We keep getting asked for a turbomolecular high-vacuum pump by people with bench spectrometers and small coating chambers, and I'd like us to build our own, about 300 a year. It clamps under an ISO-K100 chamber flange, and its outlet is a KF16 flange to a small backing pump that only holds about 200 Pa. Users need 200 L/s of nitrogen at the chamber and 1e-5 Pa in a clean one, and they do drop screws, which mustn't reach the blades. The chamber flange gets baked at up to 90 °C.

It must run in any attitude, hang no more than 220 mm below the chamber flange and weigh under 6 kg, so one person can fit it. Benches get bumped, say 5 g with the pump running, and the outlet hose can hang on it with 150 N. It should reach speed within 90 s on the drive we already sell: three-phase, 48 V, 300 W, up to 1,000 Hz, reads a thermistor, cable with a ten-pin bayonet plug (shell 12, insert 12-10). Cooling water is 1 L/min at 2 bar, below 25 °C, in 6 mm tube. After switch-off the operator wants to let air in by hand without wrecking anything, and some users will feed dry nitrogen to keep dirty gas out of the bearings. Two years of day and night running before it comes back to us for a rebuild.

Aim for €2,500 a pump in parts and our own time. We're a precision machine shop with two fitters. There's no money for dies or moulds at this volume.

## Design

## What the flange and the backing pump dictate

The ISO-K100 recess leaves a 99 mm inlet. With a 36 mm hub, the open ring is 67 cm². Nitrogen arrives at 11.8 L/s per cm², so about 790 L/s hits the first blades. Catching about 28% (an estimate) gives 220 L/s.

At 200 Pa a nitrogen molecule flies about 0.03 mm between collisions. Blades spaced millimetres apart no longer pump there, so something else must finish the compression.

The rotating parts come to about 0.86 kg. Gravity therefore changes the bearing thrust by 8 N either way, and a 5 g bump adds 42 N.

## Main choices

| Question | Options | Decision |
|---|---|---|
| Last compression | More blade rows; helical drag stage | Drag stage. Its 47 mm would hold six more rows, but they would turn in gas too dense for them. |
| Speed, 105 mm rotor | 48,000 or 60,000 rpm | 48,000 (800 Hz, tip 264 m/s). 60,000 uses the drive's whole 1,000 Hz and the bearings' whole 60,000 rpm rating. |
| Motor position | Below the rotor; inside it | Inside. The housing reaches 67 mm into the rotor; below it, the pump would be 262 mm high. |
| Bearings | Magnetic; oil-fed; greased hybrid | Greased hybrid. Magnetic ones need electronics the price and drive don't allow, and an oil feed depends on attitude. |
| Fixed vanes | Milled; stamped; laser-cut and bent | Cut and bent. There are 4,800 halves a year: too many to mill cheaply, and stamping needs dies. |
| Water | Drilled in the base; separate plate | Separate copper plate. No seal then parts water from vacuum. |

## One rotor, nine rows and a drum

The rotor is one piece of 7075-T6. Five low rows at 20° give compression, two at 25° follow, and the top rows at 32° and 36° give speed. Below them runs a smooth 78 mm drum.

- **Blades:** the longest runs from 18 to 52.5 mm radius. ρω²(R² − r²)/2 gives 86 MPa at its root.
- **Drum:** ρv² at 196 m/s gives 108 MPa. Where its 5 mm wall carries blades, their pull adds about 40 MPa. All this stays under half of 420 MPa.

Eight fixed rows sit between. Each is two sheet halves, because they must slide in sideways between the blades. Axial gaps are 0.9 to 1.24 mm. Nested spacers hold the rims, and the casing's shoulder squeezes the stack. A 0.8 mm gap between casing and neck flange ensures that the screws load the stack. A radial O-ring seals at any stack height.

## The drag gap

Ten grooves, 2.4 mm deep, spiral down the neck's 78.7 mm bore. The cold gap is 0.35 mm. Speed grows the drum by 0.06 mm in radius (108 MPa / 71,700 MPa × 39 mm), and 90 K of heat adds 0.08. Float, fits and run-out may take an estimated 0.19, which leaves 0.02 mm. A wider gap would leak more hydrogen back.

## Bearings for any attitude

The 6001 upper bearing is trapped between a housing shoulder and a cover with 0.1 mm of end play, so it takes thrust both ways. The 608 below slides in a steel cup, where a wave spring pushes it up with 30 N. The upper bearing then sees 22 to 38 N, depending on attitude. O-rings round the upper bearing and the cup damp vibration.

The rotor's aluminium spigot sits inside a steel collar, so heat tightens the fit. An M8 nut at 7 N·m clamps it with 4 to 5 kN.

Purge gas enters under the motor, passes the upper bearing through three holes and leaves by a 0.3 mm gap round the collar.

## Motor on the existing drive

A two-pole magnet needs 800 Hz. Torque of 0.057 N·m at 5,027 rad/s is 286 W. With an estimated inertia of 7.3e-4 kg·m², run-up takes 64 s.

## Letting air in

A hand-opened fitting admits air between turbine and drag stage through a 0.5 mm orifice: 0.196 mm² × 0.2 L/s per mm² × 1,013 mbar is about 40 mbar·L/s. The orifice matters because the upper stators may yield at an estimated 150 mbar across them.

## Materials and processes at 300 a year

| Piece | Material | Process | What it asks of the shape |
|---|---|---|---|
| Casing, base, neck, motor housing | 6061-T6 | Turn, mill | Related seats finished in one chucking |
| Bearing holder, cover, spacers | 6061-T6 | Turn; drill holder and cover; mill cover | Plain steps, chamfered seats |
| Rotor | 7075-T6 | Turn, five-axis mill, balance | Cutter room between blades |
| Stator halves | 5052-H32 | Laser, bend | Slits round each vane |
| Cooling plate | OFHC copper | Mill, gun-drill | Straight passages, one plugged |
| Shaft | 420 stainless | Turn, harden, grind | Reliefs behind the threads |
| Seal collar, bearing cup | 17-4PH | Turn; grind collar ends | Parallel ends on the collar |
| Balance nut; magnet sleeve | 7075-T6; titanium grade 5 | Turn | Tapped trim holes; shrink fit |
| Motor core, winding | NO20 steel; copper | Laser-cut and bond; wind | Twelve slots with 1.6 mm mouths |
| Screen ring | 301 spring stainless | Laser | Gap and plier holes |
| Foreline stub | 304 | Turn | Standard flange ends |
| Foreline bracket | 304 | Laser, bend, drill | Bend radius of one thickness |

Bearings, magnet, screen, spring, shim, seals, screws, fittings, receptacle and cap are bought.

## Building it from the base up

1. Shrink the wound core into its housing and screw the housing to the base. Solder the leads to the receptacle outside the base, then stow the slack in a well.
2. Lower in the balanced spindle and fit the bearing cover. From below, add the holder with its shim, cup and spring, then the balance nut.
3. Fit the neck and the rotor. Stack stator halves and spacers upward.
4. Lower the casing and drive its screws from the 30 mm space between the neck's flanges. Balance at the rotor's top and at the lower nut.
5. Add the cooling plate, foreline, vent and purge parts. Leak-test, run in, then fit screen and ring.

## Check against the brief

| Target | Verdict |
|---|---|
| ISO-K100, KF16 | Met: 130 mm and 30 mm flanges |
| 200 L/s at the chamber | **Missed** with the screen on: it costs about 20%, leaving about 176 L/s. About 220 bare. Both are estimates. The screen may cost 9% at most (200/220 = 0.91), so before release it must get a coarser mesh that still stops screws, chosen by measuring the pumping speed. If the bare pump proves too slow for any such mesh, the top blades must be reshaped too. |
| Dropped screws | To be tested: 0.8 mm mesh gaps stop them, but the coarser mesh must be tried with the smallest screws users handle. |
| 1e-5 Pa; 200 Pa foreline | To be tested |
| 90 °C bake | To be tested; designed for 100 °C at the casing |
| Any attitude | Met by calculation: preload 22 to 38 N, never reversed. On its side, the rotor can sag in its O-rings only by the float already counted in the drag gap. |
| 220 mm, 6 kg | Met: 195 mm, 5.2 kg |
| 5 g bump | To be tested; the drag gap is the risk. If the drum touches, the neck's bore must be widened. |
| 150 N hose | To be tested. The stub's thinnest web sees about 113 MPa; the bracket is the less certain piece. |
| 90 s run-up on our drive | To be tested: 64 s estimated, needing 18 V of the 19.6 V available per phase |
| Drive's plug and thermistor | Plug met: shell 12, insert 12-10. The 10 kΩ thermistor and the pin order must be checked against the drive. |
| Water | Met: 300 W warms 1 L/min by 4.3 K; fittings are rated at 10 bar |
| Air by hand | Provided; inflow to be tested |
| Nitrogen protection | Provided; effect to be tested |
| Two years' running | To be tested: 17,500 h on one filling of grease, whose life at 48,000 rpm must be worked out |
| 300 a year, no dies or moulds | Dies and moulds met: made pieces need neither. The volume isn't shown: machine hours and the two fitters' hours must be added up. |
| €2,500 | Not costed. Greased bearings, bent-sheet stators and stock fittings serve it. |

Known weak spots:

- Hydrogen compression is only 300 to 480 by estimate. If that keeps a clean chamber above 1e-5 Pa, the drag stage must grow into the 25 mm of height left.
- Critical speeds near 425 and 1,200 Hz straddle the 800 Hz running speed, but they depend on damper stiffness that must be measured.
- The copper plate weighs about 1.2 kg, the price of keeping water apart from vacuum.
- The spinning rotor stores about 9 kJ, so containment of a burst needs its own test. It must be passed at full speed, with the pump clamped to a flange, before any pump is sold; if parts escape, the casing or its screws must be made stronger within the 0.8 kg left under the weight limit, and if the pump tears off the flange, the manual must call for more clamps.

The model has none of these changes yet: it still has the screen with 0.8 mm gaps, and its top blades, casing and screws are neither reshaped nor strengthened.

design.py (build123d, millimetres) builds the pieces and their assembly, and ends with product, the parts list, where each made piece names the folder of its shop programs. Part 1 of 2:

FILE: design.py
"""Compound turbomolecular pump: ISO-K100 inlet, KF16 foreline, 48,000 rpm, clockwise seen from the inlet."""
from itertools import accumulate
from math import cos, radians, sin, tan

from build123d import *


# A turned piece has a profile of corners (diameter, z), or (diameter, z, chamfer), split into outside and bore.
EDGE, FINE = 0.5, 0.3  # chamfers
FIT, STACK_FIT = 0.01, 0.04  # a spigot is this much under its register
CLEAR = {3: 3.4, 4: 4.5, 5: 5.5}
PIPE = 9.728  # G1/8
TAP_DRILL = {3: 2.5, 4: 3.3, 5: 4.2, 6: 5, PIPE: 8.8}
PITCH = {3: 0.5, 4: 0.7, 5: 0.8, 6: 1, 8: 1.25, PIPE: 0.907}
TAP_ROOM = 2  # drilled beyond a thread
K_FACTOR = 0.38  # sheet is bent at a radius of one thickness
CORD, GLAND_H, GLAND_W = 2, 1.5, 2.65  # large O-rings, squeezed by a quarter
SMALL_CORD, SMALL_GLAND_H, SMALL_GLAND_W = 1.5, 1.15, 2

# Cooling plate
PLATE_W, PLATE_D, PLATE_H = 100, 120, 15
PLATE_SCREWS = (55, 4, 45)  # radius, count, first angle
NOTCH_W, NOTCH_H = 14, 4.5
PLATE_SEAL_D = 88
PIPE_DEPTH = 8.5
WATER_Y, WATER_Z = -22, PLATE_H / 2
WATER_X, WATER_D, CROSS_D = 25, 6, 7

# Base
BASE_D, BASE_H = 124, 41
BASE_Z = PLATE_H
SCREW_ANGLE = -25
NECK_SCREWS = (57.5, 4, SCREW_ANGLE)
CELLAR_D, CELLAR_H = 66, 10  # room for the bearing holder
GALLERY_D, GALLERY_Z = 88, 32
HOUSING_D, HOUSING_SEAT = 64, 28
HOLDER_D = 30
FORE_BORE, FORE_DEPTH = 20, 21
DROP_X, DROP_W, DROP_L = 38, 8, 18  # slot from the gallery down to the foreline
KF25_D, KF25_RECESS, KF25_SEAL, KF16_D, KF16_RECESS = 40, 26.2, 28, 30, 17.2  # ISO 2861
FORE_X, FORE_Z = 56, BASE_H - KF25_D // 2  # the whole KF25 face lies on the base
KF_DEPTH, KF_RIM, KF_TAPER, KF_WEB = 2.5, 3, 15, 3.9
SEAL_W = 5.6  # the centring ring's 5 mm cord, squeezed 22% to the web
BRACKET_BOLTS = (36, 28, 2, 2)
SOCKET_ANGLE, SOCKET_R, SOCKET_Z = 171, 59.5, BASE_H / 2
SOCKET_SCREWS = (20.6, 20.6, 2, 2)  # MIL-DTL-26482, shell 12
LEAD_BORE, LEAD_HOLE, LEAD_R = 12, 7, 20
WELL_D, WELL_R, WELL_H = 20, 32.5, 26  # holds the slack that lets the receptacle be soldered outside
PURGE_ANGLE, PURGE_R, PURGE_Z, PURGE_SPOT = 215, 59.5, 17, 13
PURGE_TURN, PURGE_HOLE = 30, 3.3  # radius at which the purge drilling turns down
HOUSING_SCREWS = (28, 3, 10)
HOLDER_SCREWS = (19, 3, SOCKET_ANGLE + 60)
EARTH_SCREW, TERMINAL_T = (28, 1, SOCKET_ANGLE + 28), 0.8
DEEP_THREAD, BOLT_THREAD, PORT_THREAD, SHORT_THREAD, SMALL_THREAD = 11, 10, 9, 8, 7
BASE_OUT = [(BASE_D, 0, EDGE), (BASE_D, BASE_H, FINE)]
BASE_IN = [(GALLERY_D + 2 * GLAND_W, BASE_H), (GALLERY_D + 2 * GLAND_W, BASE_H - GLAND_H), (GALLERY_D, BASE_H - GLAND_H, FINE),
           (GALLERY_D, GALLERY_Z), (HOUSING_D, GALLERY_Z, FINE), (HOUSING_D, HOUSING_SEAT), (HOLDER_D, HOUSING_SEAT, FINE),
           (HOLDER_D, CELLAR_H, EDGE), (CELLAR_D, CELLAR_H), (CELLAR_D, 0, EDGE)]

# Turbine
ROTOR_D, TIP_BORE, STACK_D = 105, 106.6, 113
SPOKE, SPLIT = 2, 0.1  # stator halves
STATOR_D, STATOR_RING, GAP = 110.3, 2.5, 1
NEST_D, NEST_SPIGOT, NEST_H = 110.6, 110.5, 1.5
STAGES = {
    "lower": dict(pitch=7.5, sheet=0.46, slit=0.4, hub=78, row=3, blades=32, blade_angle=20, vanes=20, vane_angle=22),
    "middle": dict(pitch=9.5, sheet=0.76, slit=0.6, hub=56, row=4, blades=26, blade_angle=25, vanes=20, vane_angle=28),
    "upper": dict(pitch=12, sheet=0.76, slit=0.6, hub=36, row=5.5, blades=20, blade_angle=32, vanes=18, vane_angle=36),
    "inlet": dict(pitch=16, sheet=0.76, hub=36, row=9.5, blades=16, blade_angle=36),
}
STACK = ["lower"] * 4 + ["middle"] * 2 + ["upper", "inlet"]  # a stage is a stator and the rotor row over it
STACK_Z = 109
LEVELS = list(accumulate((STAGES[s]["pitch"] for s in STACK), initial=STACK_Z))
BLADE_T, BLADE_LAND = 0.8, 0.3
TOP_RING_H = 3

# Drag stator: the narrow neck
NECK_Z = BASE_Z + BASE_H
NECK_D, NECK_FOOT, NECK_H = 93, 5, 35
NECK_FLANGE_D, NECK_FLANGE_H, NECK_SPIGOT = 131, 5, 5
DRAG_BORE, DRAG_DEPTH, DRAG_H = 78.7, 2.4, 44  # speed and heat take 0.14 of the 0.35 gap
DRAG_STARTS, DRAG_LEAD, DRAG_W = 10, 75, 5  # right-handed grooves
DRAG_FROM = -NECK_SPIGOT - DRAG_W - 1
NECK_GLAND_Z, FUNNEL_Z = 43, 47
VENT_ANGLE, VENT_R, VENT_Z, VENT_SPOT = 210, 67, 105, 14
VENT_HOLE, VENT_RING_D, VENT_RING_W = 2, 111, 3
NECK_SEAT = STACK_Z - NECK_Z
NECK_OUT = [(GALLERY_D - FIT, -NECK_SPIGOT, FINE), (GALLERY_D - FIT, 0), (BASE_D, 0, FINE), (BASE_D, NECK_FOOT, EDGE),
            (NECK_D, NECK_FOOT), (NECK_D, NECK_H), (NECK_FLANGE_D, NECK_H), (NECK_FLANGE_D, NECK_H + NECK_FLANGE_H, EDGE),
            (STACK_D - STACK_FIT, NECK_H + NECK_FLANGE_H), (STACK_D - STACK_FIT, NECK_SEAT - NEST_H, FINE),
            (NEST_SPIGOT, NECK_SEAT - NEST_H), (NEST_SPIGOT, NECK_SEAT, FINE)]
NECK_IN = [(TIP_BORE, NECK_SEAT), (TIP_BORE, FUNNEL_Z),
           (DRAG_BORE + 2 * DRAG_DEPTH + 2, DRAG_H), (DRAG_BORE, DRAG_H), (DRAG_BORE, -NECK_SPIGOT)]

# Casing, with the ISO-K100 flange
CASING_Z = 92
CASING_D, CASING_H, SKIRT_D, SKIRT_H = 119, 103, 136, 23.5
THROAT_D, THROAT_Z, THROAT_SLOPE = 115, 81, 1.5
ISO_D, ISO_H, ISO_RECESS, ISO_DEPTH, CLAW_D, CLAW_DEPTH = 130, 12, 102, 4.5, 125, 2
RIM_GROOVE_R, RIM_GROOVE_DEPTH, RIM_GROOVE_Z = 1.5, 1, CASING_H - 5.5
INLET_D, INLET_CONE = 99, (94, 97)
RING_D, RING_GROOVE = 102.8, 2  # undercut for the screen ring, below the lip of the ISO100 centring ring
CASING_SCREWS = (61.5, 4, -20)
FLANGE_GAP = 0.8  # more than the stack can stray, so that the screws always squeeze it
CASING_SEAT = NECK_Z + NECK_H + NECK_FLANGE_H + FLANGE_GAP - CASING_Z
STACK_TOP = LEVELS[-2] + STAGES["inlet"]["sheet"] + TOP_RING_H - CASING_Z
CASING_OUT = [(SKIRT_D, 0, EDGE), (SKIRT_D, SKIRT_H, EDGE), (CASING_D, SKIRT_H), (CASING_D, THROAT_Z), (THROAT_D, THROAT_Z + THROAT_SLOPE),
              (THROAT_D, CASING_H - ISO_H), (ISO_D, CASING_H - ISO_H, EDGE), (ISO_D, CASING_H, EDGE)]
CASING_IN = [(ISO_RECESS, CASING_H, FINE), (ISO_RECESS, CASING_H - ISO_DEPTH), (INLET_D, CASING_H - ISO_DEPTH), (INLET_D, INLET_CONE[1]),
             (TIP_BORE, INLET_CONE[0]), (TIP_BORE, STACK_TOP), (STACK_D, STACK_TOP), (STACK_D, CASING_SEAT + 1.5),
             (STACK_D + 1.2, CASING_SEAT), (NECK_FLANGE_D + 0.6, CASING_SEAT), (NECK_FLANGE_D + 0.6, 0, FINE)]

# Spindle: the upper bearing takes thrust both ways, the lower one slides in a cup and is sprung
LOWER = dict(z=33, bore=8, d=22, h=7, ball=4, inner_land=12.5, outer_land=17.6)  # bearing 608; z is its underside
UPPER = dict(z=112, bore=12, d=28, h=8, ball=4.8, inner_land=17.1, outer_land=23.2)  # bearing 6001
LOWER_Z, UPPER_Z = LOWER["z"], UPPER["z"]
LOWER_SEAT, UPPER_SEAT, ROOT = LOWER["bore"] + 0.007, UPPER["bore"] + 0.009, 0.2  # upper limits of k5
FLOAT, END_PLAY = 0.1, 0.1  # what lies in damping rings is this much clear of the metal
DAMPERS, DAMPER_ROOM = (2, 6), 1.3  # heights over a bearing's underside; the rings are squeezed 13%
SEAT_D, DAMPER_D = UPPER["d"] + FLOAT, UPPER["d"] + 2 * DAMPER_ROOM
WAVE_D, WAVE_BORE, WAVE_T, WAVE_H = 21.6, 17.8, 0.3, 1.2  # the spring is 2.06 high when free
SHIM_BORE, SHIM_D, SHIM_T = 19, 26, 0.5
CUP_BORE, CUP_GROOVE, CUP_FLOOR, CUP_H = LOWER["d"] + 0.01, 24, 1.5, 11
CUP_D, CUP_Z = CUP_GROOVE + 2 * DAMPER_ROOM - FLOAT, LOWER_Z - WAVE_H - CUP_FLOOR
CUP_OUT = [(CUP_D, 0, FINE), (CUP_D, CUP_H, FINE)]
CUP_IN = [(CUP_BORE, CUP_H, EDGE), (CUP_BORE, CUP_FLOOR), (16, CUP_FLOOR), (16, 0)]
HOLDER_FLANGE_D, HOLDER_FLANGE_H, HOLDER_H, HOLDER_BORE = 46, 4, 21, 23
HOLDER_Z = BASE_Z + CELLAR_H - HOLDER_FLANGE_H
HOLDER_FLOOR = CUP_Z - SHIM_T - HOLDER_Z
HOLDER_OUT = [(HOLDER_FLANGE_D, 0, FINE), (HOLDER_FLANGE_D, HOLDER_FLANGE_H, FINE), (HOLDER_D - FIT, HOLDER_FLANGE_H), (HOLDER_D - FIT, HOLDER_H, FINE)]
HOLDER_IN = [(CUP_D + FLOAT, HOLDER_H, EDGE), (CUP_D + FLOAT, HOLDER_FLOOR), (HOLDER_BORE, HOLDER_FLOOR), (HOLDER_BORE, 0)]
LOWER_STUD, LOWER_STUD_L, UPPER_STUD, UPPER_STUD_L = 6, 10, 8, 12
RELIEFS, RELIEF_W = {LOWER_STUD: 4.6, UPPER_STUD: 6.2}, 2

# The assembled rotor is trimmed to G2.5 in two planes: at its top through the inlet, and at this nut with the cooling plate off
TRIM_D, TRIM_T, TRIM_BOSS, TRIM_H, TRIM_HOLES = 21.5, 4, 11.5, 8.5, (7.8, 8, 0)
TRIM_OUT = [(TRIM_D, 0), (TRIM_D, TRIM_T, FINE), (TRIM_BOSS, TRIM_T), (TRIM_BOSS, TRIM_H)]
TRIM_IN = [(LOWER_STUD, TRIM_H), (LOWER_STUD, 0)]

# The rotor's spigot sits inside the steel collar, so that heat and speed tighten the fit
COLLAR_D, COLLAR_H, COLLAR_Z, COLLAR_BOSS, COLLAR_BORE = 25, 9, UPPER_Z + UPPER["h"], 16, UPPER["bore"] - 0.01
SPIGOT_D, SPIGOT_H, SPIGOT_TIGHT = 18, 3, 0.025
SHANK_D, HUB_BORE, HUB_Z, NUT_Z, NUT_H = 10, 10.2, COLLAR_Z + COLLAR_H, 160, 6.8
CONE_D, CONE_BORE, CONE_T, CONE_H = 18, 8.4, 2, 2.4  # DIN 6796, 2.6 high when free; it takes up the hub's growth
COVER_D, COVER_BORE, COVER_H, COVER_SCREWS = 44, COLLAR_D + 0.6, 4, (18.5, 3, 0)
BYPASS, BYPASS_D, BYPASS_W, BYPASS_H = (18.5, 3, 60), 3.3, 4, 1.5  # purge and vent gas go round the upper bearing
COVER_OUT = [(COVER_D, 0, FINE), (COVER_D, COVER_H, FINE)]
COVER_IN = [(COVER_BORE, COVER_H), (COVER_BORE, 0)]
COLLAR_FLOOR = COLLAR_H - SPIGOT_H - EDGE
COLLAR_OUT = [(COLLAR_BOSS, 0), (COLLAR_BOSS, BYPASS_H), (COLLAR_D, BYPASS_H), (COLLAR_D, COLLAR_H, FINE)]
COLLAR_IN = [(SPIGOT_D, COLLAR_H, FINE), (SPIGOT_D, COLLAR_FLOOR), (COLLAR_BORE, COLLAR_FLOOR), (COLLAR_BORE, 0, FINE)]

# Motor: two poles, twelve slots
CORE_D, CORE_BORE, CORE_H, CORE_Z, CORE_SHRINK = 48, 23.5, 25, 72, 0.09
SLOTS, SLOT_IN, SLOT_OUT, TOOTH, SLOT_MOUTH = 12, 26, 37, 3, 1.6
SNAP_WIRE, SNAP_GAP, SNAP_GROOVE = 2.5, 30, 2.65
END_TURN_D, END_TURN_H = 42, 9
MAGNET_D, SLEEVE_D, SLEEVE_SHRINK = 20, 22, 0.03
SLEEVE_OUT = [(SLEEVE_D, 0), (SLEEVE_D, CORE_H)]
SLEEVE_IN = [(MAGNET_D - SLEEVE_SHRINK, CORE_H, FINE), (MAGNET_D - SLEEVE_SHRINK, 0)]
SHAFT_D, STOP_D = 12, 15
SHAFT_Z = LOWER_Z + EDGE - LOWER_STUD_L
SHAFT_OUT = [(d, z - SHAFT_Z, *c) for d, z, *c in [
    (LOWER_STUD, SHAFT_Z, 0.7), (LOWER_STUD, LOWER_Z + EDGE), (LOWER_SEAT, LOWER_Z + EDGE, FINE), (LOWER_SEAT, LOWER_Z + LOWER["h"], ROOT),
    (SHAFT_D, LOWER_Z + LOWER["h"], FINE), (SHAFT_D, CORE_Z + CORE_H, EDGE), (STOP_D, CORE_Z + CORE_H), (STOP_D, UPPER_Z, ROOT),
    (UPPER_SEAT, UPPER_Z, ROOT), (UPPER_SEAT, COLLAR_Z + COLLAR_FLOOR, FINE), (SHANK_D, COLLAR_Z + COLLAR_FLOOR, FINE),
    (SHANK_D, NUT_Z - EDGE, FINE), (UPPER_STUD, NUT_Z - EDGE), (UPPER_STUD, NUT_Z - EDGE + UPPER_STUD_L, 0.9)]]
SHAFT_L = SHAFT_OUT[-1][1]
HOUSING_Z, SHOULDER_D = BASE_Z + HOUSING_SEAT, 25
HOUSING_H, SHOULDER_Z = COLLAR_Z - HOUSING_Z, UPPER_Z - END_PLAY - HOUSING_Z
MOTOR_ROOM = CORE_Z + CORE_H + END_TURN_H + 3 - HOUSING_Z
HOUSING_OUT = [(HOUSING_D - FIT, 0, FINE), (HOUSING_D - FIT, HOUSING_H, 6)]
HOUSING_IN = [(SEAT_D, HOUSING_H, FINE), (SEAT_D, SHOULDER_Z), (SHOULDER_D, SHOULDER_Z), (SHOULDER_D, MOTOR_ROOM),
              (CORE_D - 3, MOTOR_ROOM), (CORE_D - 3, CORE_Z + CORE_H - HOUSING_Z), (CORE_D, CORE_Z + CORE_H - HOUSING_Z), (CORE_D, 0, EDGE)]

# Rotor
ROTOR_Z, BELL_D, POCKET_D = 53, 68, 22
HUB_SEAT, NUT_SEAT = HUB_Z - ROTOR_Z, NUT_Z - ROTOR_Z
SPIGOT_END, MOAT_D, MOAT_Z = HUB_SEAT - SPIGOT_H, 59, HUB_SEAT + EDGE  # the moat makes room for the bar that turns the spigot
ROWS = [(STAGES[s], z - GAP - ROTOR_Z) for s, z in zip(["lower"] + STACK, LEVELS)]  # with the height of each row's top
ROTOR_H = ROWS[-1][1]
HUB_TOPS = {stage["hub"]: top for stage, top in ROWS}
BALANCE_HOLES = (14.5, 8, 0)  # they also take the puller's plate
BALANCE_VENT_D, BALANCE_VENT_Z = 28, ROTOR_H - SMALL_THREAD - TAP_ROOM  # a groove lets the air out from under the screws
ROTOR_OUT = [(d, z) for (d, top), foot in zip(HUB_TOPS.items(), [0, *HUB_TOPS.values()]) for z in (foot, top)]
ROTOR_IN = [(POCKET_D, ROTOR_H, EDGE), (POCKET_D, NUT_SEAT, 1.8), (HUB_BORE, NUT_SEAT), (HUB_BORE, SPIGOT_END),
            (SPIGOT_D + SPIGOT_TIGHT, SPIGOT_END, FINE), (SPIGOT_D + SPIGOT_TIGHT, HUB_SEAT), (COLLAR_D, HUB_SEAT), (COLLAR_D, MOAT_Z),
            (MOAT_D, MOAT_Z), (MOAT_D, SPIGOT_END), (BELL_D, SPIGOT_END, 4), (BELL_D, 0, EDGE)]

# Inlet screen: its rim lies on the floor of the recess, under a split spring ring
SCREEN_Z = CASING_Z + CASING_H - ISO_DEPTH
SCREEN_D, CROWN_D, CROWN_R, SCREEN_H, RING_BORE = 92, 89, 2.5, 14.5, 94.5
BRIM_D, BRIM_T, MESH_WIRE, MESH_PITCH = 101.5, 1.1, 0.2, 1
RING_T, RING_GAP, PLIER_HOLE, PLIER_HOLES = 0.76, 8, 2, ((RING_D + RING_BORE) / 4, 2, 82, 32)

# Foreline: KF25 face at the base, KF16 flange outside
STUB_D, STUB_BORE, STUB_L, STUB_FLANGE = 20, 16, 41, 4.2
STUB_OUT = [(KF25_D, 0, FINE), (KF25_D, STUB_FLANGE), (STUB_D, STUB_FLANGE),
            (STUB_D, STUB_L - KF_RIM - (KF16_D - STUB_D) / 2 * tan(radians(KF_TAPER))), (KF16_D, STUB_L - KF_RIM), (KF16_D, STUB_L, FINE)]
STUB_IN = [(KF16_RECESS, STUB_L), (KF16_RECESS, STUB_L - KF_DEPTH), (STUB_BORE, STUB_L - KF_DEPTH),
           (STUB_BORE, KF_DEPTH), (KF25_RECESS, KF_DEPTH), (KF25_RECESS, 0)]
BRACKET_W, BRACKET_H, BRACKET_LEG, BRACKET_T, BRACKET_HOLE = 53, 38, 10, 2.28, 31  # the legs end short of the base, so that the bolts load the stub
BRACKET_X = KF_WEB + STUB_FLANGE + BRACKET_T
CAP_WALL, CAP_H, CAP_BORE, CAP_BEAD = 1, 6, KF16_D + 0.2, KF16_D - 0.8  # the bead snaps behind the rim

# Bought fittings
VENT_COLLAR, VENT_HEX, VENT_NOSE, VENT_THREAD = 2.5, 10.5, 19, 10  # heights over the spot face, and the nut's thread
VENT_NUT_Z, VENT_NUT_H, VENT_HEAD = 11.3, 13, 2
VENT_ORIFICE, VENT_BEAD_Z = 0.5, 4  # the orifice lets the air in slowly; the nut lifts the plug by a bead on its stem
SOCKET_W, SOCKET_T, SOCKET_D, SOCKET_H, SOCKET_BACK, SOCKET_SEAL_D = 26.2, 2, 19, 15.5, 4, 16
PINS, PIN_TAIL, PIN_TIP = [(4.4, 8, 22.5), (1.55, 2, 0)], 8, 13  # insert 12-10, size 20 contacts, on two circles


def corner(profile, i):
    """Corner i of a profile as (radius, z): one point, or the two ends of its chamfer."""
    before, here, after = (Vector(p[0] / 2, p[1]) for p in (profile[k % len(profile)] for k in (i - 1, i, i + 1)))
    ends = [here + (p - here).normalized() * size for size in profile[i][2:] for p in (before, after)]
    return [(p.X, p.Y) for p in ends or [here]]


def section(profile):
    with BuildSketch(Plane.XZ) as sketch:
        Polygon(*[p for i in range(len(profile)) for p in corner(profile, i)], align=None)
    return sketch.sketch


def band(inner, outer, z, height):
    return section([(outer, z), (outer, z + height), (inner, z + height), (inner, z)])


def port(angle, radius, z):
    """A plane that looks outward from the axis, with its y upward."""
    out = Vector(1, 0, 0).rotate(Axis.Z, angle)
    return Plane(out * radius + Vector(0, 0, z), x_dir=out.rotate(Axis.Z, 90), z_dir=out)


def under(z):
    return Location((0, 0, z), (180, 0, 0))


def circle(pattern, place):
    return [spot * place for spot in PolarLocations(*pattern).local_locations]


def grid(pattern, plane):
    return [plane.location * spot for spot in GridLocations(*pattern).local_locations]


def bore(d, depth):
    Cylinder(d / 2, depth, align=(Align.CENTER, Align.CENTER, Align.MAX), mode=Mode.SUBTRACT)


def tapped(places, d, depth):
    with Locations(*places):
        bore(d, depth)
        bore(TAP_DRILL[d], depth + TAP_ROOM)


def hexagon(flats, z, height):
    with BuildPart() as prism:
        with BuildSketch(Plane.XY.offset(z)):
            RegularPolygon(flats / 2, 6, major_radius=False)
        extrude(amount=height)
        across, slope = 1.2 * flats, 0.06 * flats
        revolve(section([(0, z), (0.98 * flats, z), (across, z + slope), (across, z + height - slope), (0.98 * flats, z + height), (0, z + height)]),
                Axis.Z, mode=Mode.INTERSECT)
    return prism.part


FORE_PORT = port(0, FORE_X, FORE_Z)
SOCKET_PORT = port(SOCKET_ANGLE, SOCKET_R, SOCKET_Z)
PURGE_PORT = port(PURGE_ANGLE, PURGE_R, PURGE_Z)
VENT_PORT = port(VENT_ANGLE, VENT_R, VENT_Z - CASING_Z)
WATER_PORTS = [Pos(x, 0, 0) * port(90, PLATE_W / 2, WATER_Z).location for x in (-WATER_X, WATER_X)]
PLUG_PORT = Pos(0, WATER_Y, 0) * port(0, PLATE_W / 2, WATER_Z).location
WATER_DEPTH, CROSS_DEPTH = PLATE_W / 2 - WATER_Y, PLATE_W / 2 + WATER_X + 4
PIN_PLACES = [place for pattern in PINS for place in circle(pattern, Pos())]


def make_cooling_plate():
    with BuildPart() as plate:
        with BuildSketch():
            Rectangle(PLATE_W, PLATE_W)
            Circle(PLATE_D / 2, mode=Mode.INTERSECT)
            with PolarLocations(*PLATE_SCREWS):
                Circle(CLEAR[4] / 2, mode=Mode.SUBTRACT)
        extrude(amount=PLATE_H)
        with BuildSketch():
            with Locations(*circle(PLATE_SCREWS, Pos(NOTCH_W / 2, 0))):
                SlotCenterToCenter(NOTCH_W, NOTCH_W)
        extrude(amount=NOTCH_H, mode=Mode.SUBTRACT)
        revolve(band(PLATE_SEAL_D, PLATE_SEAL_D + 2 * GLAND_W, PLATE_H - GLAND_H, GLAND_H), Axis.Z, mode=Mode.SUBTRACT)
        tapped([*WATER_PORTS, PLUG_PORT], PIPE, PIPE_DEPTH)
        with Locations(*WATER_PORTS):
            bore(WATER_D, WATER_DEPTH)
        with Locations(PLUG_PORT):
            bore(CROSS_D, CROSS_DEPTH)
    return plate.part


def make_base():
    with BuildPart() as base:
        revolve(section(BASE_OUT + BASE_IN), Axis.Z)
        split(bisect_by=FORE_PORT, keep=Keep.BOTTOM)
        split(bisect_by=SOCKET_PORT, keep=Keep.BOTTOM)
        with Locations(FORE_PORT):
            bore(KF25_RECESS, KF_DEPTH)
            bore(FORE_BORE, FORE_DEPTH)
        with BuildSketch(Plane.XY.offset(FORE_Z)):
            with Locations((DROP_X, 0)):
                SlotOverall(DROP_L, DROP_W, rotation=90)
        extrude(amount=GALLERY_Z - FORE_Z, mode=Mode.SUBTRACT)
        with Locations(SOCKET_PORT):
            bore(LEAD_BORE, SOCKET_R - LEAD_R)
        with Locations(*circle((LEAD_R, 1, SOCKET_ANGLE), Pos(0, 0, HOUSING_SEAT))):
            bore(LEAD_HOLE, HOUSING_SEAT)
        with Locations(*circle((WELL_R, 1, SOCKET_ANGLE), under(0))):
            bore(WELL_D, WELL_H)
        with Locations(PURGE_PORT.offset(BASE_D / 2 - PURGE_R)):
            bore(PURGE_SPOT, BASE_D / 2 - PURGE_R)
        with Locations(PURGE_PORT):
            bore(5, PORT_THREAD)
            bore(TAP_DRILL[5], PURGE_R - PURGE_TURN + TAP_ROOM)
        with Locations(*circle((PURGE_TURN, 1, PURGE_ANGLE), under(0))):
            bore(PURGE_HOLE, PURGE_Z)
        with Locations(*circle(HOUSING_SCREWS, under(0))):
            bore(CLEAR[4], HOUSING_SEAT)
        tapped(grid(BRACKET_BOLTS, FORE_PORT), 5, BOLT_THREAD)
        tapped(grid(SOCKET_SCREWS, SOCKET_PORT), 3, SMALL_THREAD)
        tapped(circle(NECK_SCREWS, Pos(0, 0, BASE_H)), 4, PORT_THREAD)
        tapped(circle(PLATE_SCREWS, under(0)), 4, DEEP_THREAD)
        tapped(circle(HOLDER_SCREWS, under(CELLAR_H)), 4, DEEP_THREAD)
        tapped(circle(EARTH_SCREW, under(CELLAR_H)), 3, SHORT_THREAD)
    return base.part


def make_drag_stator():
    with BuildPart() as groove:
        with BuildLine():
            Helix(DRAG_LEAD, DRAG_LEAD, DRAG_BORE / 2, center=(0, 0, DRAG_FROM))
        sweep(band(DRAG_BORE - 2, DRAG_BORE + 2 * DRAG_DEPTH, DRAG_FROM, DRAG_W), is_frenet=True)
    with BuildPart() as neck:
        revolve(section(NECK_OUT + NECK_IN), Axis.Z)
        with PolarLocations(0, DRAG_STARTS):
            add(groove.part, mode=Mode.SUBTRACT)
        revolve(band(STACK_D - 2 * GLAND_H, STACK_D, NECK_GLAND_Z, GLAND_W), Axis.Z, mode=Mode.SUBTRACT)
        revolve(band(VENT_RING_D, STACK_D, VENT_Z - NECK_Z - VENT_RING_W / 2, VENT_RING_W), Axis.Z, mode=Mode.SUBTRACT)
        with Locations((FORE_X, 0, 0)):
            Box(BASE_D, BASE_D, NECK_FOOT, align=(Align.MIN, Align.CENTER, Align.MIN), mode=Mode.SUBTRACT)
        with Locations(port(0, STACK_D / 2, VENT_Z - NECK_Z)):
            bore(VENT_HOLE, STACK_D - TIP_BORE)
        with Locations(*circle(NECK_SCREWS, under(0)), *circle(CASING_SCREWS, under(NECK_H))):
            bore(CLEAR[4], NECK_FOOT)
    return neck.part


def make_casing():
    with BuildPart() as casing:
        revolve(section(CASING_OUT + CASING_IN), Axis.Z)
        revolve(band(THROAT_D, CLAW_D, CASING_H - ISO_H, CLAW_DEPTH), Axis.Z, mode=Mode.SUBTRACT)
        revolve(band(INLET_D, RING_D, CASING_H - ISO_DEPTH, RING_GROOVE), Axis.Z, mode=Mode.SUBTRACT)
        with Locations((0, 0, RIM_GROOVE_Z)):  # takes the retaining ring of a bolted collar
            Torus(ISO_D / 2 - RIM_GROOVE_DEPTH + RIM_GROOVE_R, RIM_GROOVE_R, mode=Mode.SUBTRACT)
        with Locations(VENT_PORT.offset(2)):
            bore(VENT_SPOT, 2)
        with Locations(VENT_PORT):
            bore(6, PORT_THREAD)
            bore(TAP_DRILL[6], VENT_R / 2)
        tapped(circle(CASING_SCREWS, under(CASING_SEAT)), 4, SHORT_THREAD)
    return casing.part


def make_motor_housing():
    with BuildPart() as housing:
        revolve(section(HOUSING_OUT + HOUSING_IN), Axis.Z)
        damper_grooves(UPPER["d"], DAMPER_D, UPPER_Z - HOUSING_Z)
        revolve(band(CORE_D, CORE_D + SNAP_WIRE, CORE_Z - HOUSING_Z - SNAP_GROOVE, SNAP_GROOVE), Axis.Z, mode=Mode.SUBTRACT)
        tapped(circle(HOUSING_SCREWS, under(0)), 4, DEEP_THREAD)
        with Locations(*circle(COVER_SCREWS, Pos(0, 0, HOUSING_H))):
            bore(3, HOUSING_H - MOTOR_ROOM)
        with Locations(*circle(BYPASS, Pos(0, 0, HOUSING_H))):
            bore(BYPASS_D, HOUSING_H - MOTOR_ROOM)
    return housing.part


def damper_grooves(inner, outer, bearing_z):
    for z in DAMPERS:
        revolve(band(inner, outer, bearing_z + z - SMALL_GLAND_W / 2, SMALL_GLAND_W), Axis.Z, mode=Mode.SUBTRACT)


def make_bearing_cover():
    """It is fitted channels down."""
    with BuildPart() as cover:
        revolve(section(COVER_OUT + COVER_IN), Axis.Z)
        with PolarLocations(*COVER_SCREWS):
            Hole(CLEAR[3] / 2)
        with BuildSketch(Plane.XY.offset(COVER_H)):
            with PolarLocations(BYPASS[0] / 2, *BYPASS[1:]):
                SlotCenterToCenter(BYPASS[0], BYPASS_W)
        extrude(amount=-BYPASS_H, mode=Mode.SUBTRACT)
    return cover.part


def make_bearing_holder():
    with BuildPart() as holder:
        revolve(section(HOLDER_OUT + HOLDER_IN), Axis.Z)
        with PolarLocations(*HOLDER_SCREWS):
            Hole(CLEAR[4] / 2)
    return holder.part


def make_bearing_cup():
    with BuildPart() as cup:
        revolve(section(CUP_OUT + CUP_IN), Axis.Z)
        damper_grooves(CUP_GROOVE, HOLDER_D, LOWER_Z - CUP_Z)
    return cup.part


def make_balance_nut():
    with BuildPart() as nut:
        revolve(section(TRIM_OUT + TRIM_IN), Axis.Z)
        with PolarLocations(*TRIM_HOLES):  # M3; they also take a pin spanner
            Hole(1.5)
    return nut.part


def make_shaft():
    with BuildPart() as shaft:
        revolve(section([(0, 0), *SHAFT_OUT, (0, SHAFT_L)]), Axis.Z)
        for stud, z in ((LOWER_STUD, LOWER_STUD_L - RELIEF_W), (UPPER_STUD, SHAFT_L - UPPER_STUD_L)):
            revolve(band(RELIEFS[stud], stud, z, RELIEF_W), Axis.Z, mode=Mode.SUBTRACT)
    return shaft.part


def blade(stage):
    """A flat blade along x; its leading edge is the upper one."""
    angle, top = radians(stage["blade_angle"]), stage["row"] / 2
    half = BLADE_T / 2 / cos(angle)
    nose, back = (top - BLADE_LAND + half) / tan(angle), (top - half) / tan(angle)
    edge = [(-back, top), (-nose, top), (-nose, top - BLADE_LAND)]
    with BuildPart() as one:
        with BuildSketch(Plane.YZ.offset(stage["hub"] / 2 - 2)):
            Polygon(*edge, *[(-y, -z) for y, z in edge], align=None)
        extrude(amount=ROTOR_D / 2)
        Cylinder(ROTOR_D / 2, 2 * stage["row"], rotation=(0, 0, 180), mode=Mode.INTERSECT)
    return one.part


def make_rotor():
    blades = [place * one for stage, top in ROWS for one in [blade(stage)]
              for place in circle((0, stage["blades"]), Pos(0, 0, top - stage["row"] / 2))]
    with BuildPart() as rotor:
        revolve(section(ROTOR_OUT + ROTOR_IN), Axis.Z)
        tapped(circle(BALANCE_HOLES, Pos(0, 0, ROTOR_H)), 3, SMALL_THREAD)
        revolve(band(POCKET_D, BALANCE_VENT_D, BALANCE_VENT_Z, TAP_ROOM), Axis.Z, mode=Mode.SUBTRACT)
        add(blades)
    return rotor.part


def vane_window(stage):
    """From and to along its spoke, and the slope of its far side."""
    pitch = radians(180 / stage["vanes"])
    return stage["hub"] / 2 + GAP + STATOR_RING, TIP_BORE / 2 * cos(pitch), tan(pitch)


def make_stator_half(kind):
    """Each vane is slit free on three sides and bent up along its spoke."""
    stage = STAGES[kind]
    angle, sheet, slit = stage["vane_angle"], stage["sheet"], stage["slit"]
    inner, outer, slope = vane_window(stage)
    root, tip = inner + slit, outer - slit
    used = SPOKE + slit + radians(angle) * (1 + K_FACTOR) * sheet
    hinge = Axis((0, SPOKE, 2 * sheet), (1, 0, 0))
    with BuildPart() as leaf:
        with BuildSketch(Plane((0, SPOKE, 0))):
            Polygon((root, 0), (tip, 0), (tip, tip * slope - used), (root, root * slope - used), align=None)
        extrude(amount=sheet)
    with BuildPart() as vane:
        with BuildSketch(Plane.XZ.offset(-SPOKE)):
            Polygon((root, 0), (tip, 0), (tip, sheet), (root, sheet), align=None)
        revolve(axis=hinge, revolution_arc=angle)
        add(leaf.part.rotate(hinge, angle))
    with BuildPart() as half:
        with BuildSketch():
            Circle(STATOR_D / 2)
            Circle(stage["hub"] / 2 + GAP, mode=Mode.SUBTRACT)
            split(bisect_by=Plane.ZX.offset(SPLIT))
            with PolarLocations(0, stage["vanes"], angular_range=180):
                Polygon((inner, SPOKE), (outer, SPOKE), (outer, outer * slope), (inner, inner * slope), align=None, mode=Mode.SUBTRACT)
        extrude(amount=sheet)
        with PolarLocations(0, stage["vanes"], angular_range=180):
            add(vane.part)
    return half.part


def spacer_profile(kind):
    """It is fitted nest down: the nest centres and presses the stator below, the spigot carries the next. The top one has no spigot."""
    outside = STACK_D - 0.2
    if kind == "inlet":
        seat, spigot = TOP_RING_H, [(outside, 0, EDGE)]
    else:
        seat, spigot = STAGES[kind]["pitch"] - STAGES[kind]["sheet"], [(NEST_SPIGOT, 0, FINE), (NEST_SPIGOT, NEST_H), (outside, NEST_H)]
    return spigot + [(outside, seat + NEST_H)], [(NEST_D, seat + NEST_H), (NEST_D, seat), (TIP_BORE, seat), (TIP_BORE, 0)]


def turned(outside, inside):
    with BuildPart() as piece:
        revolve(section(outside + inside), Axis.Z)
    return piece.part


def make_spacer(kind):
    return turned(*spacer_profile(kind))


def make_seal_collar():
    return turned(COLLAR_OUT, COLLAR_IN)


def make_magnet_sleeve():
    return turned(SLEEVE_OUT, SLEEVE_IN)


def make_screen_ring():
    with BuildPart() as ring:
        with BuildSketch():
            Circle(RING_D / 2)
            Circle(RING_BORE / 2, mode=Mode.SUBTRACT)
            Rectangle(RING_GAP, RING_D, align=(Align.CENTER, Align.MIN), mode=Mode.SUBTRACT)
            with PolarLocations(*PLIER_HOLES):
                Circle(PLIER_HOLE / 2, mode=Mode.SUBTRACT)
        extrude(amount=RING_T)
    return ring.part


def make_foreline_stub():
    return turned(STUB_OUT, STUB_IN)


def motor_slots():
    with BuildSketch() as slots:
        Circle(SLOT_OUT / 2)
        Circle(SLOT_IN / 2, mode=Mode.SUBTRACT)
        with PolarLocations(SLOT_OUT / 2, SLOTS):
            Rectangle(SLOT_OUT / 2, TOOTH, mode=Mode.SUBTRACT)
    return slots.sketch


def make_motor_core(stock=0):
    with BuildPart() as core:
        with BuildSketch():
            Circle((CORE_D + CORE_SHRINK) / 2 + stock)
            Circle(CORE_BORE / 2, mode=Mode.SUBTRACT)
            add(motor_slots(), mode=Mode.SUBTRACT)
            with PolarLocations(SLOT_IN / 2, SLOTS, 180 / SLOTS):
                Rectangle(2 * TOOTH, SLOT_MOUTH, mode=Mode.SUBTRACT)
        extrude(amount=CORE_H)
    return core.part


def make_motor_winding():
    with BuildPart() as winding:
        extrude(Pos(0, 0, -1) * motor_slots(), amount=CORE_H + 2)
        for z in (-END_TURN_H, CORE_H + 1):
            with BuildSketch(Plane.XZ):
                with Locations((SLOT_IN / 2 - EDGE, z)):
                    RectangleRounded((END_TURN_D - SLOT_IN) / 2 + EDGE, END_TURN_H - 1, 0.4, align=Align.MIN)
            revolve(axis=Axis.Z)
    return winding.part


def make_foreline_bracket():
    with BuildPart() as bracket:
        with BuildSketch(Plane.XZ) as channel:
            Rectangle(BRACKET_W, BRACKET_LEG, align=(Align.CENTER, Align.MIN))
            with Locations((0, BRACKET_T)):
                Rectangle(BRACKET_W - 2 * BRACKET_T, BRACKET_LEG, align=(Align.CENTER, Align.MIN), mode=Mode.SUBTRACT)
            fillet(channel.vertices().group_by(Axis.Y)[1], BRACKET_T)
            fillet(channel.vertices().group_by(Axis.Y)[0], 2 * BRACKET_T)
        extrude(amount=BRACKET_H / 2, both=True)
        Hole(BRACKET_HOLE / 2)
        with GridLocations(*BRACKET_BOLTS):
            Hole(CLEAR[5] / 2)
    return bracket.part


# Bought parts
def make_ring(inner, outer, height):
    with BuildPart() as ring:
        revolve(band(inner, outer, 0, height), Axis.Z)
    return ring.part


def make_o_ring(inner, cord):
    with BuildPart() as ring:
        Torus((inner + cord) / 2, cord / 2)
    return ring.part


def screen_form(inset):
    """Half section of all that lies under the mesh, inset from its outside."""
    with BuildSketch(Plane.XZ) as form:
        crown = (CROWN_D / 2 - inset, SCREEN_H - inset)
        Polygon((0, 0), (SCREEN_D / 2 - inset, 0), crown, (0, crown[1]), align=None)
        fillet(form.vertices().sort_by_distance(crown)[0], CROWN_R - inset)
    return form.sketch


def make_screen():
    with BuildPart() as screen:
        revolve(screen_form(0), Axis.Z)
        revolve(band(0, BRIM_D, 0, BRIM_T), Axis.Z)
        revolve(screen_form(2 * MESH_WIRE), Axis.Z, mode=Mode.SUBTRACT)
        flat = CROWN_D - 2 * CROWN_R
        with BuildSketch(Plane.XY.offset(SCREEN_H)):
            with GridLocations(0, MESH_PITCH, 1, int(flat / MESH_PITCH) - 2):
                Rectangle(CROWN_D, MESH_PITCH - MESH_WIRE)
            Circle(flat / 2, mode=Mode.INTERSECT)
        extrude(amount=-CROWN_R, mode=Mode.SUBTRACT)
    return screen.part


def make_magnet():
    return turned([(MAGNET_D, 0, FINE), (MAGNET_D, CORE_H)], [(SHAFT_D + 0.02, CORE_H, 0.9), (SHAFT_D + 0.02, 0)])


def make_inner_ring(bore, d, h, ball, inner_land, **_):
    with BuildPart() as ring:
        revolve(section([(inner_land, 0), (inner_land, h), (bore, h, FINE), (bore, 0, FINE)]), Axis.Z)
        with Locations((0, 0, h / 2)):
            Torus((bore + d) / 4, ball / 2 + 0.02, mode=Mode.SUBTRACT)
    return ring.part


def make_outer_ring(bore, d, h, ball, outer_land, **_):
    with BuildPart() as ring:
        revolve(section([(d, 0, FINE), (d, h, FINE), (outer_land, h), (outer_land, 0)]), Axis.Z)
        with Locations((0, 0, h / 2)):
            Torus((bore + d) / 4, ball / 2)
    return ring.part


def key_socket(flats, z, depth):
    with BuildSketch(Plane.XY.offset(z)) as key:
        RegularPolygon(flats / 2, 6, major_radius=False)
    extrude(key.sketch, amount=-depth, mode=Mode.SUBTRACT)


def make_cap_screw(length, d=4, head=7, key=3):
    with BuildPart() as screw:
        revolve(section([(0, -length), (d, -length, EDGE), (d, 0), (head, 0), (head, d, d / 10), (0, d)]), Axis.Z)
        key_socket(key, d, 0.55 * d)
    return screw.part


def vented(plain):
    """A screw for a blind hole in the vacuum is bored through."""
    with BuildPart() as screw:
        add(plain)
        Hole(0.4)
    return screw.part


def make_grub(d, length, key):
    with BuildPart() as grub:
        revolve(section([(0, -length), (d, -length, FINE), (d, 0, FINE), (0, 0)]), Axis.Z)
        key_socket(key, 0, length / 2)
    return grub.part


def make_hex_bolt(length):
    with BuildPart() as bolt:
        revolve(section([(0, -length), (5, -length, EDGE), (5, 0), (0, 0)]), Axis.Z)
        add(hexagon(8, 0, 3.5))
    return bolt.part


def make_pan_screw():
    with BuildPart() as screw:
        revolve(section([(0, -8), (3, -8, FINE), (3, 0), (5.6, 0), (5.6, 2.4), (0, 2.4)]), Axis.Z)
        fillet(screw.edges().filter_by(GeomType.CIRCLE).sort_by(Axis.Z)[-1], 1.3)
        with Locations(*circle((0, 2, 0, 180), Pos(0, 0, 2.4))):
            Box(3, 0.6, 3, mode=Mode.SUBTRACT)
    return screw.part


def make_nut():
    with BuildPart() as nut:
        add(hexagon(13, 0, NUT_H))
        Hole(UPPER_STUD / 2)
    return nut.part


def make_wave_spring():
    wave = (WAVE_H - WAVE_T) / 2
    turn = [radians(a) for a in range(0, 360, 10)]
    rims = [Edge.make_spline([(d / 2 * cos(a), d / 2 * sin(a), wave + wave * cos(3 * a)) for a in turn], periodic=True) for d in (WAVE_BORE, WAVE_D)]
    with BuildPart() as spring:
        extrude(Face.make_surface_from_curves(*rims), amount=WAVE_T, dir=(0, 0, 1))
    return spring.part


def make_centring_ring():
    with BuildPart() as ring:
        Cylinder(13, 8)
        Cylinder(KF25_SEAL / 2, KF_WEB)
        Hole(12)
    return ring.part


def make_centring_seal():
    with BuildPart() as seal:
        with BuildSketch(Plane.XZ):
            with Locations(((KF25_SEAL + SEAL_W) / 2, 0)):
                RectangleRounded(SEAL_W, KF_WEB, 0.4 * KF_WEB)
        revolve(axis=Axis.Z)
    return seal.part


def make_snap_ring():
    with BuildPart() as ring:
        Torus(CORE_D / 2, SNAP_WIRE / 2, major_angle=360 - SNAP_GAP, align=None)
    return ring.part


def make_conical_washer():
    return turned([(CONE_D - 1, 0), (CONE_D, 0), (CONE_D, CONE_T)], [(CONE_BORE + 1, CONE_H), (CONE_BORE, CONE_H), (CONE_BORE, CONE_H - CONE_T)])


def make_foreline_cap():
    outside, mouth = CAP_BORE + 2 * CAP_WALL, CAP_WALL - CAP_H
    return turned([(outside, mouth), (outside, CAP_WALL, EDGE), (0, CAP_WALL)],
                  [(0, 0), (CAP_BORE, 0), (CAP_BORE, -KF_RIM), (CAP_BEAD, (mouth - KF_RIM) / 2), (CAP_BORE, mouth)])


def make_vent_body():
    with BuildPart() as body:
        revolve(section([(2.5, -6), (VENT_ORIFICE, -6), (VENT_ORIFICE, -7), (6, -7, EDGE), (6, 0), (13, 0), (13, VENT_COLLAR, EDGE), (VENT_THREAD, VENT_COLLAR),
                         (VENT_THREAD, VENT_NOSE, FINE), (2.5, VENT_NOSE)]), Axis.Z)
        add(hexagon(12, VENT_COLLAR, VENT_HEX - VENT_COLLAR))
        for d, z in ((7, 0), (4, VENT_NOSE - SMALL_GLAND_H)):
            revolve(band(d, d + 2 * SMALL_GLAND_W, z, SMALL_GLAND_H), Axis.Z, mode=Mode.SUBTRACT)
    return body.part


def make_vent_nut():
    with BuildPart() as nut:
        revolve(band(0, 12, 0, 4), Axis.Z)
        add(hexagon(13, 4, VENT_NUT_H - 4))
        Hole(2.8)
        with Locations(under(0)):
            bore(VENT_THREAD, VENT_NOSE + VENT_HEAD - VENT_NUT_Z)
        with Locations(under(VENT_NOSE + VENT_BEAD_Z - VENT_NUT_Z - 0.1)):
            bore(6.6, VENT_NUT_H)
    return nut.part


def make_vent_plug():
    bead = [(5, VENT_BEAD_Z), (6.3, VENT_BEAD_Z), (5, VENT_BEAD_Z + 1)]
    return turned([(0, 0), (8.6, 0), (8.6, VENT_HEAD), (5, VENT_HEAD), *bead, (5, 9, FINE)], [(3, 9), (3, 5), (0, 5)])


def make_water_fitting():
    with BuildPart() as fitting:
        revolve(section([(0, -6), (PIPE, -6, EDGE), (PIPE, 0), (13, 0), (13, 16.5, EDGE), (8, 16.5), (8, 17.5), (10, 17.5), (10, 19),
                         (6.2, 19), (6.2, 5), (0, 5)]), Axis.Z)
        key_socket(5, 5, 11)  # it is tightened through the tube's socket
    return fitting.part


def make_receptacle():
    with BuildPart() as socket:
        with BuildSketch():
            RectangleRounded(SOCKET_W, SOCKET_W, 2.8)
            with GridLocations(*SOCKET_SCREWS):
                Circle(1.65, mode=Mode.SUBTRACT)
        extrude(amount=SOCKET_T)
        revolve(section([(0, -SOCKET_BACK), (11, -SOCKET_BACK), (11, 0), (SOCKET_D, 0), (SOCKET_D, SOCKET_H, FINE), (16, SOCKET_H), (16, 7), (0, 7)]), Axis.Z)
        revolve(band(SOCKET_SEAL_D, SOCKET_SEAL_D + 2 * SMALL_GLAND_W, 0, SMALL_GLAND_H), Axis.Z, mode=Mode.SUBTRACT)
        with Locations(*[place * Pos(0, 0, (PIN_TIP - PIN_TAIL) / 2) for place in PIN_PLACES]):
            Cylinder(0.5, PIN_TIP + PIN_TAIL)
        with Locations(*[port(a, SOCKET_D / 2, SOCKET_H - 4) for a in (20, 140, 260)]):  # bayonet pins
            Cylinder(1, 2.4)
    return socket.part


def make_thermistor():
    with BuildPart() as bead:
        Box(3, 3, 2, align=(Align.CENTER, Align.CENTER, Align.MAX))
    return bead.part


if __name__ == "__main__":
    def at(z):
        return Pos(0, 0, z)

    def halves(*stages):
        return [Location((0, 0, LEVELS[i]), (0, 0, 90 * i + side)) for i in stages for side in (0, 180)]

    fore, socket, purge = (at(BASE_Z) * p.location for p in (FORE_PORT, SOCKET_PORT, PURGE_PORT))
    vent = at(CASING_Z) * VENT_PORT.location
    earth, = circle(EARTH_SCREW, under(BASE_Z + CELLAR_H))
    lead_z = CORE_Z - END_TURN_H
    sensor = Rot(0, 0, SOCKET_ANGLE + 20) * Pos(18, 0, lead_z)
    lower_half, middle_half, upper_half = map(make_stator_half, ("lower", "middle", "upper"))
    lower_spacer, middle_spacer = make_spacer("lower"), make_spacer("middle")
    screw_12, screw_20, screw_25 = map(make_cap_screw, (12, 20, 25))
    holder_screw, housing_screw, cover_screw = vented(screw_12), vented(screw_25), make_cap_screw(10, 3, 5.5, 2.5)
    lower_damper, upper_damper = make_o_ring(CUP_GROOVE, SMALL_CORD), make_o_ring(UPPER["d"], SMALL_CORD)
    trim_nut = at(LOWER_Z - TRIM_H)
    trims = circle(BALANCE_HOLES, at(ROTOR_Z + ROTOR_H)) + circle(TRIM_HOLES, trim_nut * under(0))
    bolt, bolt_washer, pan_screw = make_hex_bolt(20), make_ring(5.3, 10, 1), make_pan_screw()
    fitting, fitting_seal, grub = make_water_fitting(), make_ring(10.2, 13.5, 1), make_grub(3, 4, 1.5)

    assembly = Compound(children=[
        at(0) * make_cooling_plate(),  # Cooling plate-1
        at(BASE_Z) * make_base(),  # Base-1
        at(NECK_Z) * make_drag_stator(),  # Drag stator-1
        at(CASING_Z) * make_casing(),  # Casing-1
        at(SCREEN_Z + BRIM_T) * make_screen_ring(),  # Screen ring-1
        at(SCREEN_Z) * make_screen(),  # Screen-1
        at(HOUSING_Z) * make_motor_housing(),  # Motor housing-1
        at(CORE_Z) * make_motor_core(),  # Motor core-1
        at(CORE_Z) * make_motor_winding(),  # Motor winding-1
        sensor * make_thermistor(),  # Thermistor-1
        at(CORE_Z - SNAP_GROOVE + SNAP_WIRE / 2) * make_snap_ring(),  # Core snap ring-1
        at(HOLDER_Z) * make_bearing_holder(),  # Bearing holder-1
        at(CUP_Z) * make_bearing_cup(),  # Bearing cup-1
        under(COLLAR_Z + COVER_H) * make_bearing_cover(),  # Bearing cover-1
        at(SHAFT_Z) * make_shaft(),  # Shaft-1
        at(CORE_Z) * make_magnet(),  # Magnet-1
        at(CORE_Z) * make_magnet_sleeve(),  # Magnet sleeve-1
        at(COLLAR_Z) * make_seal_collar(),  # Seal collar-1
        at(ROTOR_Z) * make_rotor(),  # Rotor-1
        trim_nut * make_balance_nut(),  # Balance nut-1
        *[p * grub for p in trims[::4]],  # Balance screw
        at(LOWER_Z) * make_inner_ring(**LOWER),  # Lower bearing inner ring-1
        at(LOWER_Z) * make_outer_ring(**LOWER),  # Lower bearing outer ring-1
        at(UPPER_Z) * make_inner_ring(**UPPER),  # Upper bearing inner ring-1
        at(UPPER_Z) * make_outer_ring(**UPPER),  # Upper bearing outer ring-1

        *[at(LOWER_Z + up) * lower_damper for up in DAMPERS],  # Lower damping ring
        *[at(UPPER_Z + up) * upper_damper for up in DAMPERS],  # Upper damping ring
        at(LOWER_Z - WAVE_H) * make_wave_spring(),  # Wave spring-1
        at(HOLDER_Z + HOLDER_FLOOR) * make_ring(SHIM_BORE, SHIM_D, SHIM_T),  # Preload shim-1
        at(NUT_Z) * make_conical_washer(),  # Conical washer-1
        at(NUT_Z + CONE_H) * make_nut(),  # Shaft nut-1
        *[p * lower_half for p in halves(0, 1, 2, 3)],  # Lower stator half
        *[p * middle_half for p in halves(4, 5)],  # Middle stator half
        *[p * upper_half for p in halves(6, 7)],  # Upper stator half
        *[under(z) * lower_spacer for z in LEVELS[1:5]],  # Lower spacer
        *[under(z) * middle_spacer for z in LEVELS[5:7]],  # Middle spacer
        under(LEVELS[7]) * make_spacer("upper"),  # Upper spacer-1
        under(CASING_Z + STACK_TOP) * make_spacer("inlet"),  # Top spacer-1
        fore * at(KF_WEB / 2) * make_centring_ring(),  # Centring ring-1
        fore * at(KF_WEB / 2) * make_centring_seal(),  # Centring ring seal-1
        fore * at(KF_WEB) * make_foreline_stub(),  # Foreline stub-1
        fore * under(BRACKET_X) * make_foreline_bracket(),  # Foreline bracket-1
        *[p * at(BRACKET_X) * bolt_washer for p in grid(BRACKET_BOLTS, Plane(fore))],  # Bracket washer
        *[p * at(BRACKET_X + 1) * bolt for p in grid(BRACKET_BOLTS, Plane(fore))],  # Bracket bolt
        fore * at(KF_WEB + STUB_L) * make_foreline_cap(),  # Foreline cap-1
        vent * make_vent_body(),  # Vent body-1
        vent * at(SMALL_GLAND_H / 2) * make_o_ring(7, SMALL_CORD),  # Vent O-ring-1
        vent * at(VENT_NOSE - SMALL_GLAND_H / 2) * make_o_ring(4, SMALL_CORD),  # Vent seat O-ring-1
        vent * at(VENT_NOSE) * make_vent_plug(),  # Vent plug-1
        vent * at(VENT_NUT_Z) * make_vent_nut(),  # Vent nut-1
        purge * make_ring(5.2, 9, 1),  # Purge sealing ring-1
        purge * at(1) * make_hex_bolt(8),  # Purge plug-1
        socket * make_receptacle(),  # Receptacle-1
        socket * at(SMALL_GLAND_H / 2) * make_o_ring(SOCKET_SEAL_D, SMALL_CORD),  # Receptacle O-ring-1
        *[p * at(SOCKET_T) * pan_screw for p in grid(SOCKET_SCREWS, Plane(socket))],  # Receptacle screw
        earth * at(TERMINAL_T) * vented(pan_screw),  # Earth screw-1
        *[p * fitting_seal for p in WATER_PORTS],  # Water sealing ring
        *[p * at(1) * fitting for p in WATER_PORTS],  # Water fitting
        PLUG_PORT * at(1) * make_grub(PIPE, 8, 5),  # Water plug-1
        at(PLATE_H - GLAND_H / 2) * make_o_ring(PLATE_SEAL_D, CORD),  # Plate O-ring-1
        at(NECK_Z - GLAND_H / 2) * make_o_ring(GALLERY_D, CORD),  # Base O-ring-1
        at(NECK_Z + NECK_GLAND_Z + GLAND_W / 2) * make_o_ring(STACK_D - 2 * GLAND_H, CORD),  # Casing O-ring-1
        *[p * screw_12 for p in circle(NECK_SCREWS, at(NECK_Z + NECK_FOOT))],  # Neck screw
        *[p * screw_12 for p in circle(CASING_SCREWS, under(NECK_Z + NECK_H))],  # Casing screw
        *[p * holder_screw for p in circle(HOLDER_SCREWS, under(HOLDER_Z))],  # Holder screw
        *[p * cover_screw for p in circle(COVER_SCREWS, at(COLLAR_Z + COVER_H))],  # Cover screw
        *[p * housing_screw for p in circle(HOUSING_SCREWS, under(BASE_Z + CELLAR_H))],  # Housing screw
        *[p * screw_20 for p in circle(PLATE_SCREWS, under(NOTCH_H))],  # Plate screw
    ])

    def made(name, material, finish, **more):
        return {name: {"folder": name.lower().replace(" ", "_"), "material": material, "finish": finish, **more}}

    def stainless(name, **more):
        return {"bought": name, "material": "stainless steel 304", "finish": "stainless", **more}

    def o_ring(inner, cord):
        return {"bought": f"ORING {inner:g}x{cord:g}", "material": "rubber FKM", "finish": "black rubber"}

    def thread(male, d, pitch, start, end):
        return {"male": male, "d": d, "pitch": pitch, "from": [0, 0, start], "to": [0, 0, end]}

    def fits(*seats, faces=(), within=0.05, true=None):
        """Round seats as (diameter, z, grade), and how true they run to the first; faces as (diameter, z), measured from the first."""
        places = [[0, d / 2, z] for d, z in faces]
        sizes = [{"at": [0, d / 2, z], "size": grade, "ra": 0.8, **({"position": true} if true and i else {})} for i, (d, z, grade) in enumerate(seats)]
        return {"general": "ISO 2768-fH", "datums": places[:1] + ([sizes[0]["at"]] if true else []),
                "features": sizes + [{"at": p, "place": within} for p in places[1:]]}

    def bearing(name, number, size, inner, outer):
        sold = f"hybrid ball bearing {number}, {size['bore']} x {size['d']} x {size['h']}, P4, shielded, silicon nitride balls, vacuum grease, 60000 rpm"
        return {f"{name} {ring} ring": {"bought": sold, "material": "stainless steel 440C", "finish": "stainless", "grams": grams}
                for ring, grams in (("inner", inner), ("outer", outer))}

    def copies(name, count):
        return [f"{name}-{i + 1}" for i in range(count)]

    def put(names, way, travel):
        return {"put": [names] if isinstance(names, str) else names, "from": way, "travel": travel}

    def tucked(name, pattern, lift):
        """Screws that come in sideways between the neck's two flanges."""
        return [{"put": [copy], "path": [[0, 0, lift], list(place.position)]} for copy, place in zip(copies(name, 4), circle(pattern, at(0)))]

    def point(place, z):
        return list((place * at(z)).position)

    def lead(radius, z, aside=0):
        return list(port(SOCKET_ANGLE, radius, z).from_local_coords((aside, 0)))

    UP, DOWN = [0, 0, 1], [0, 0, -1]
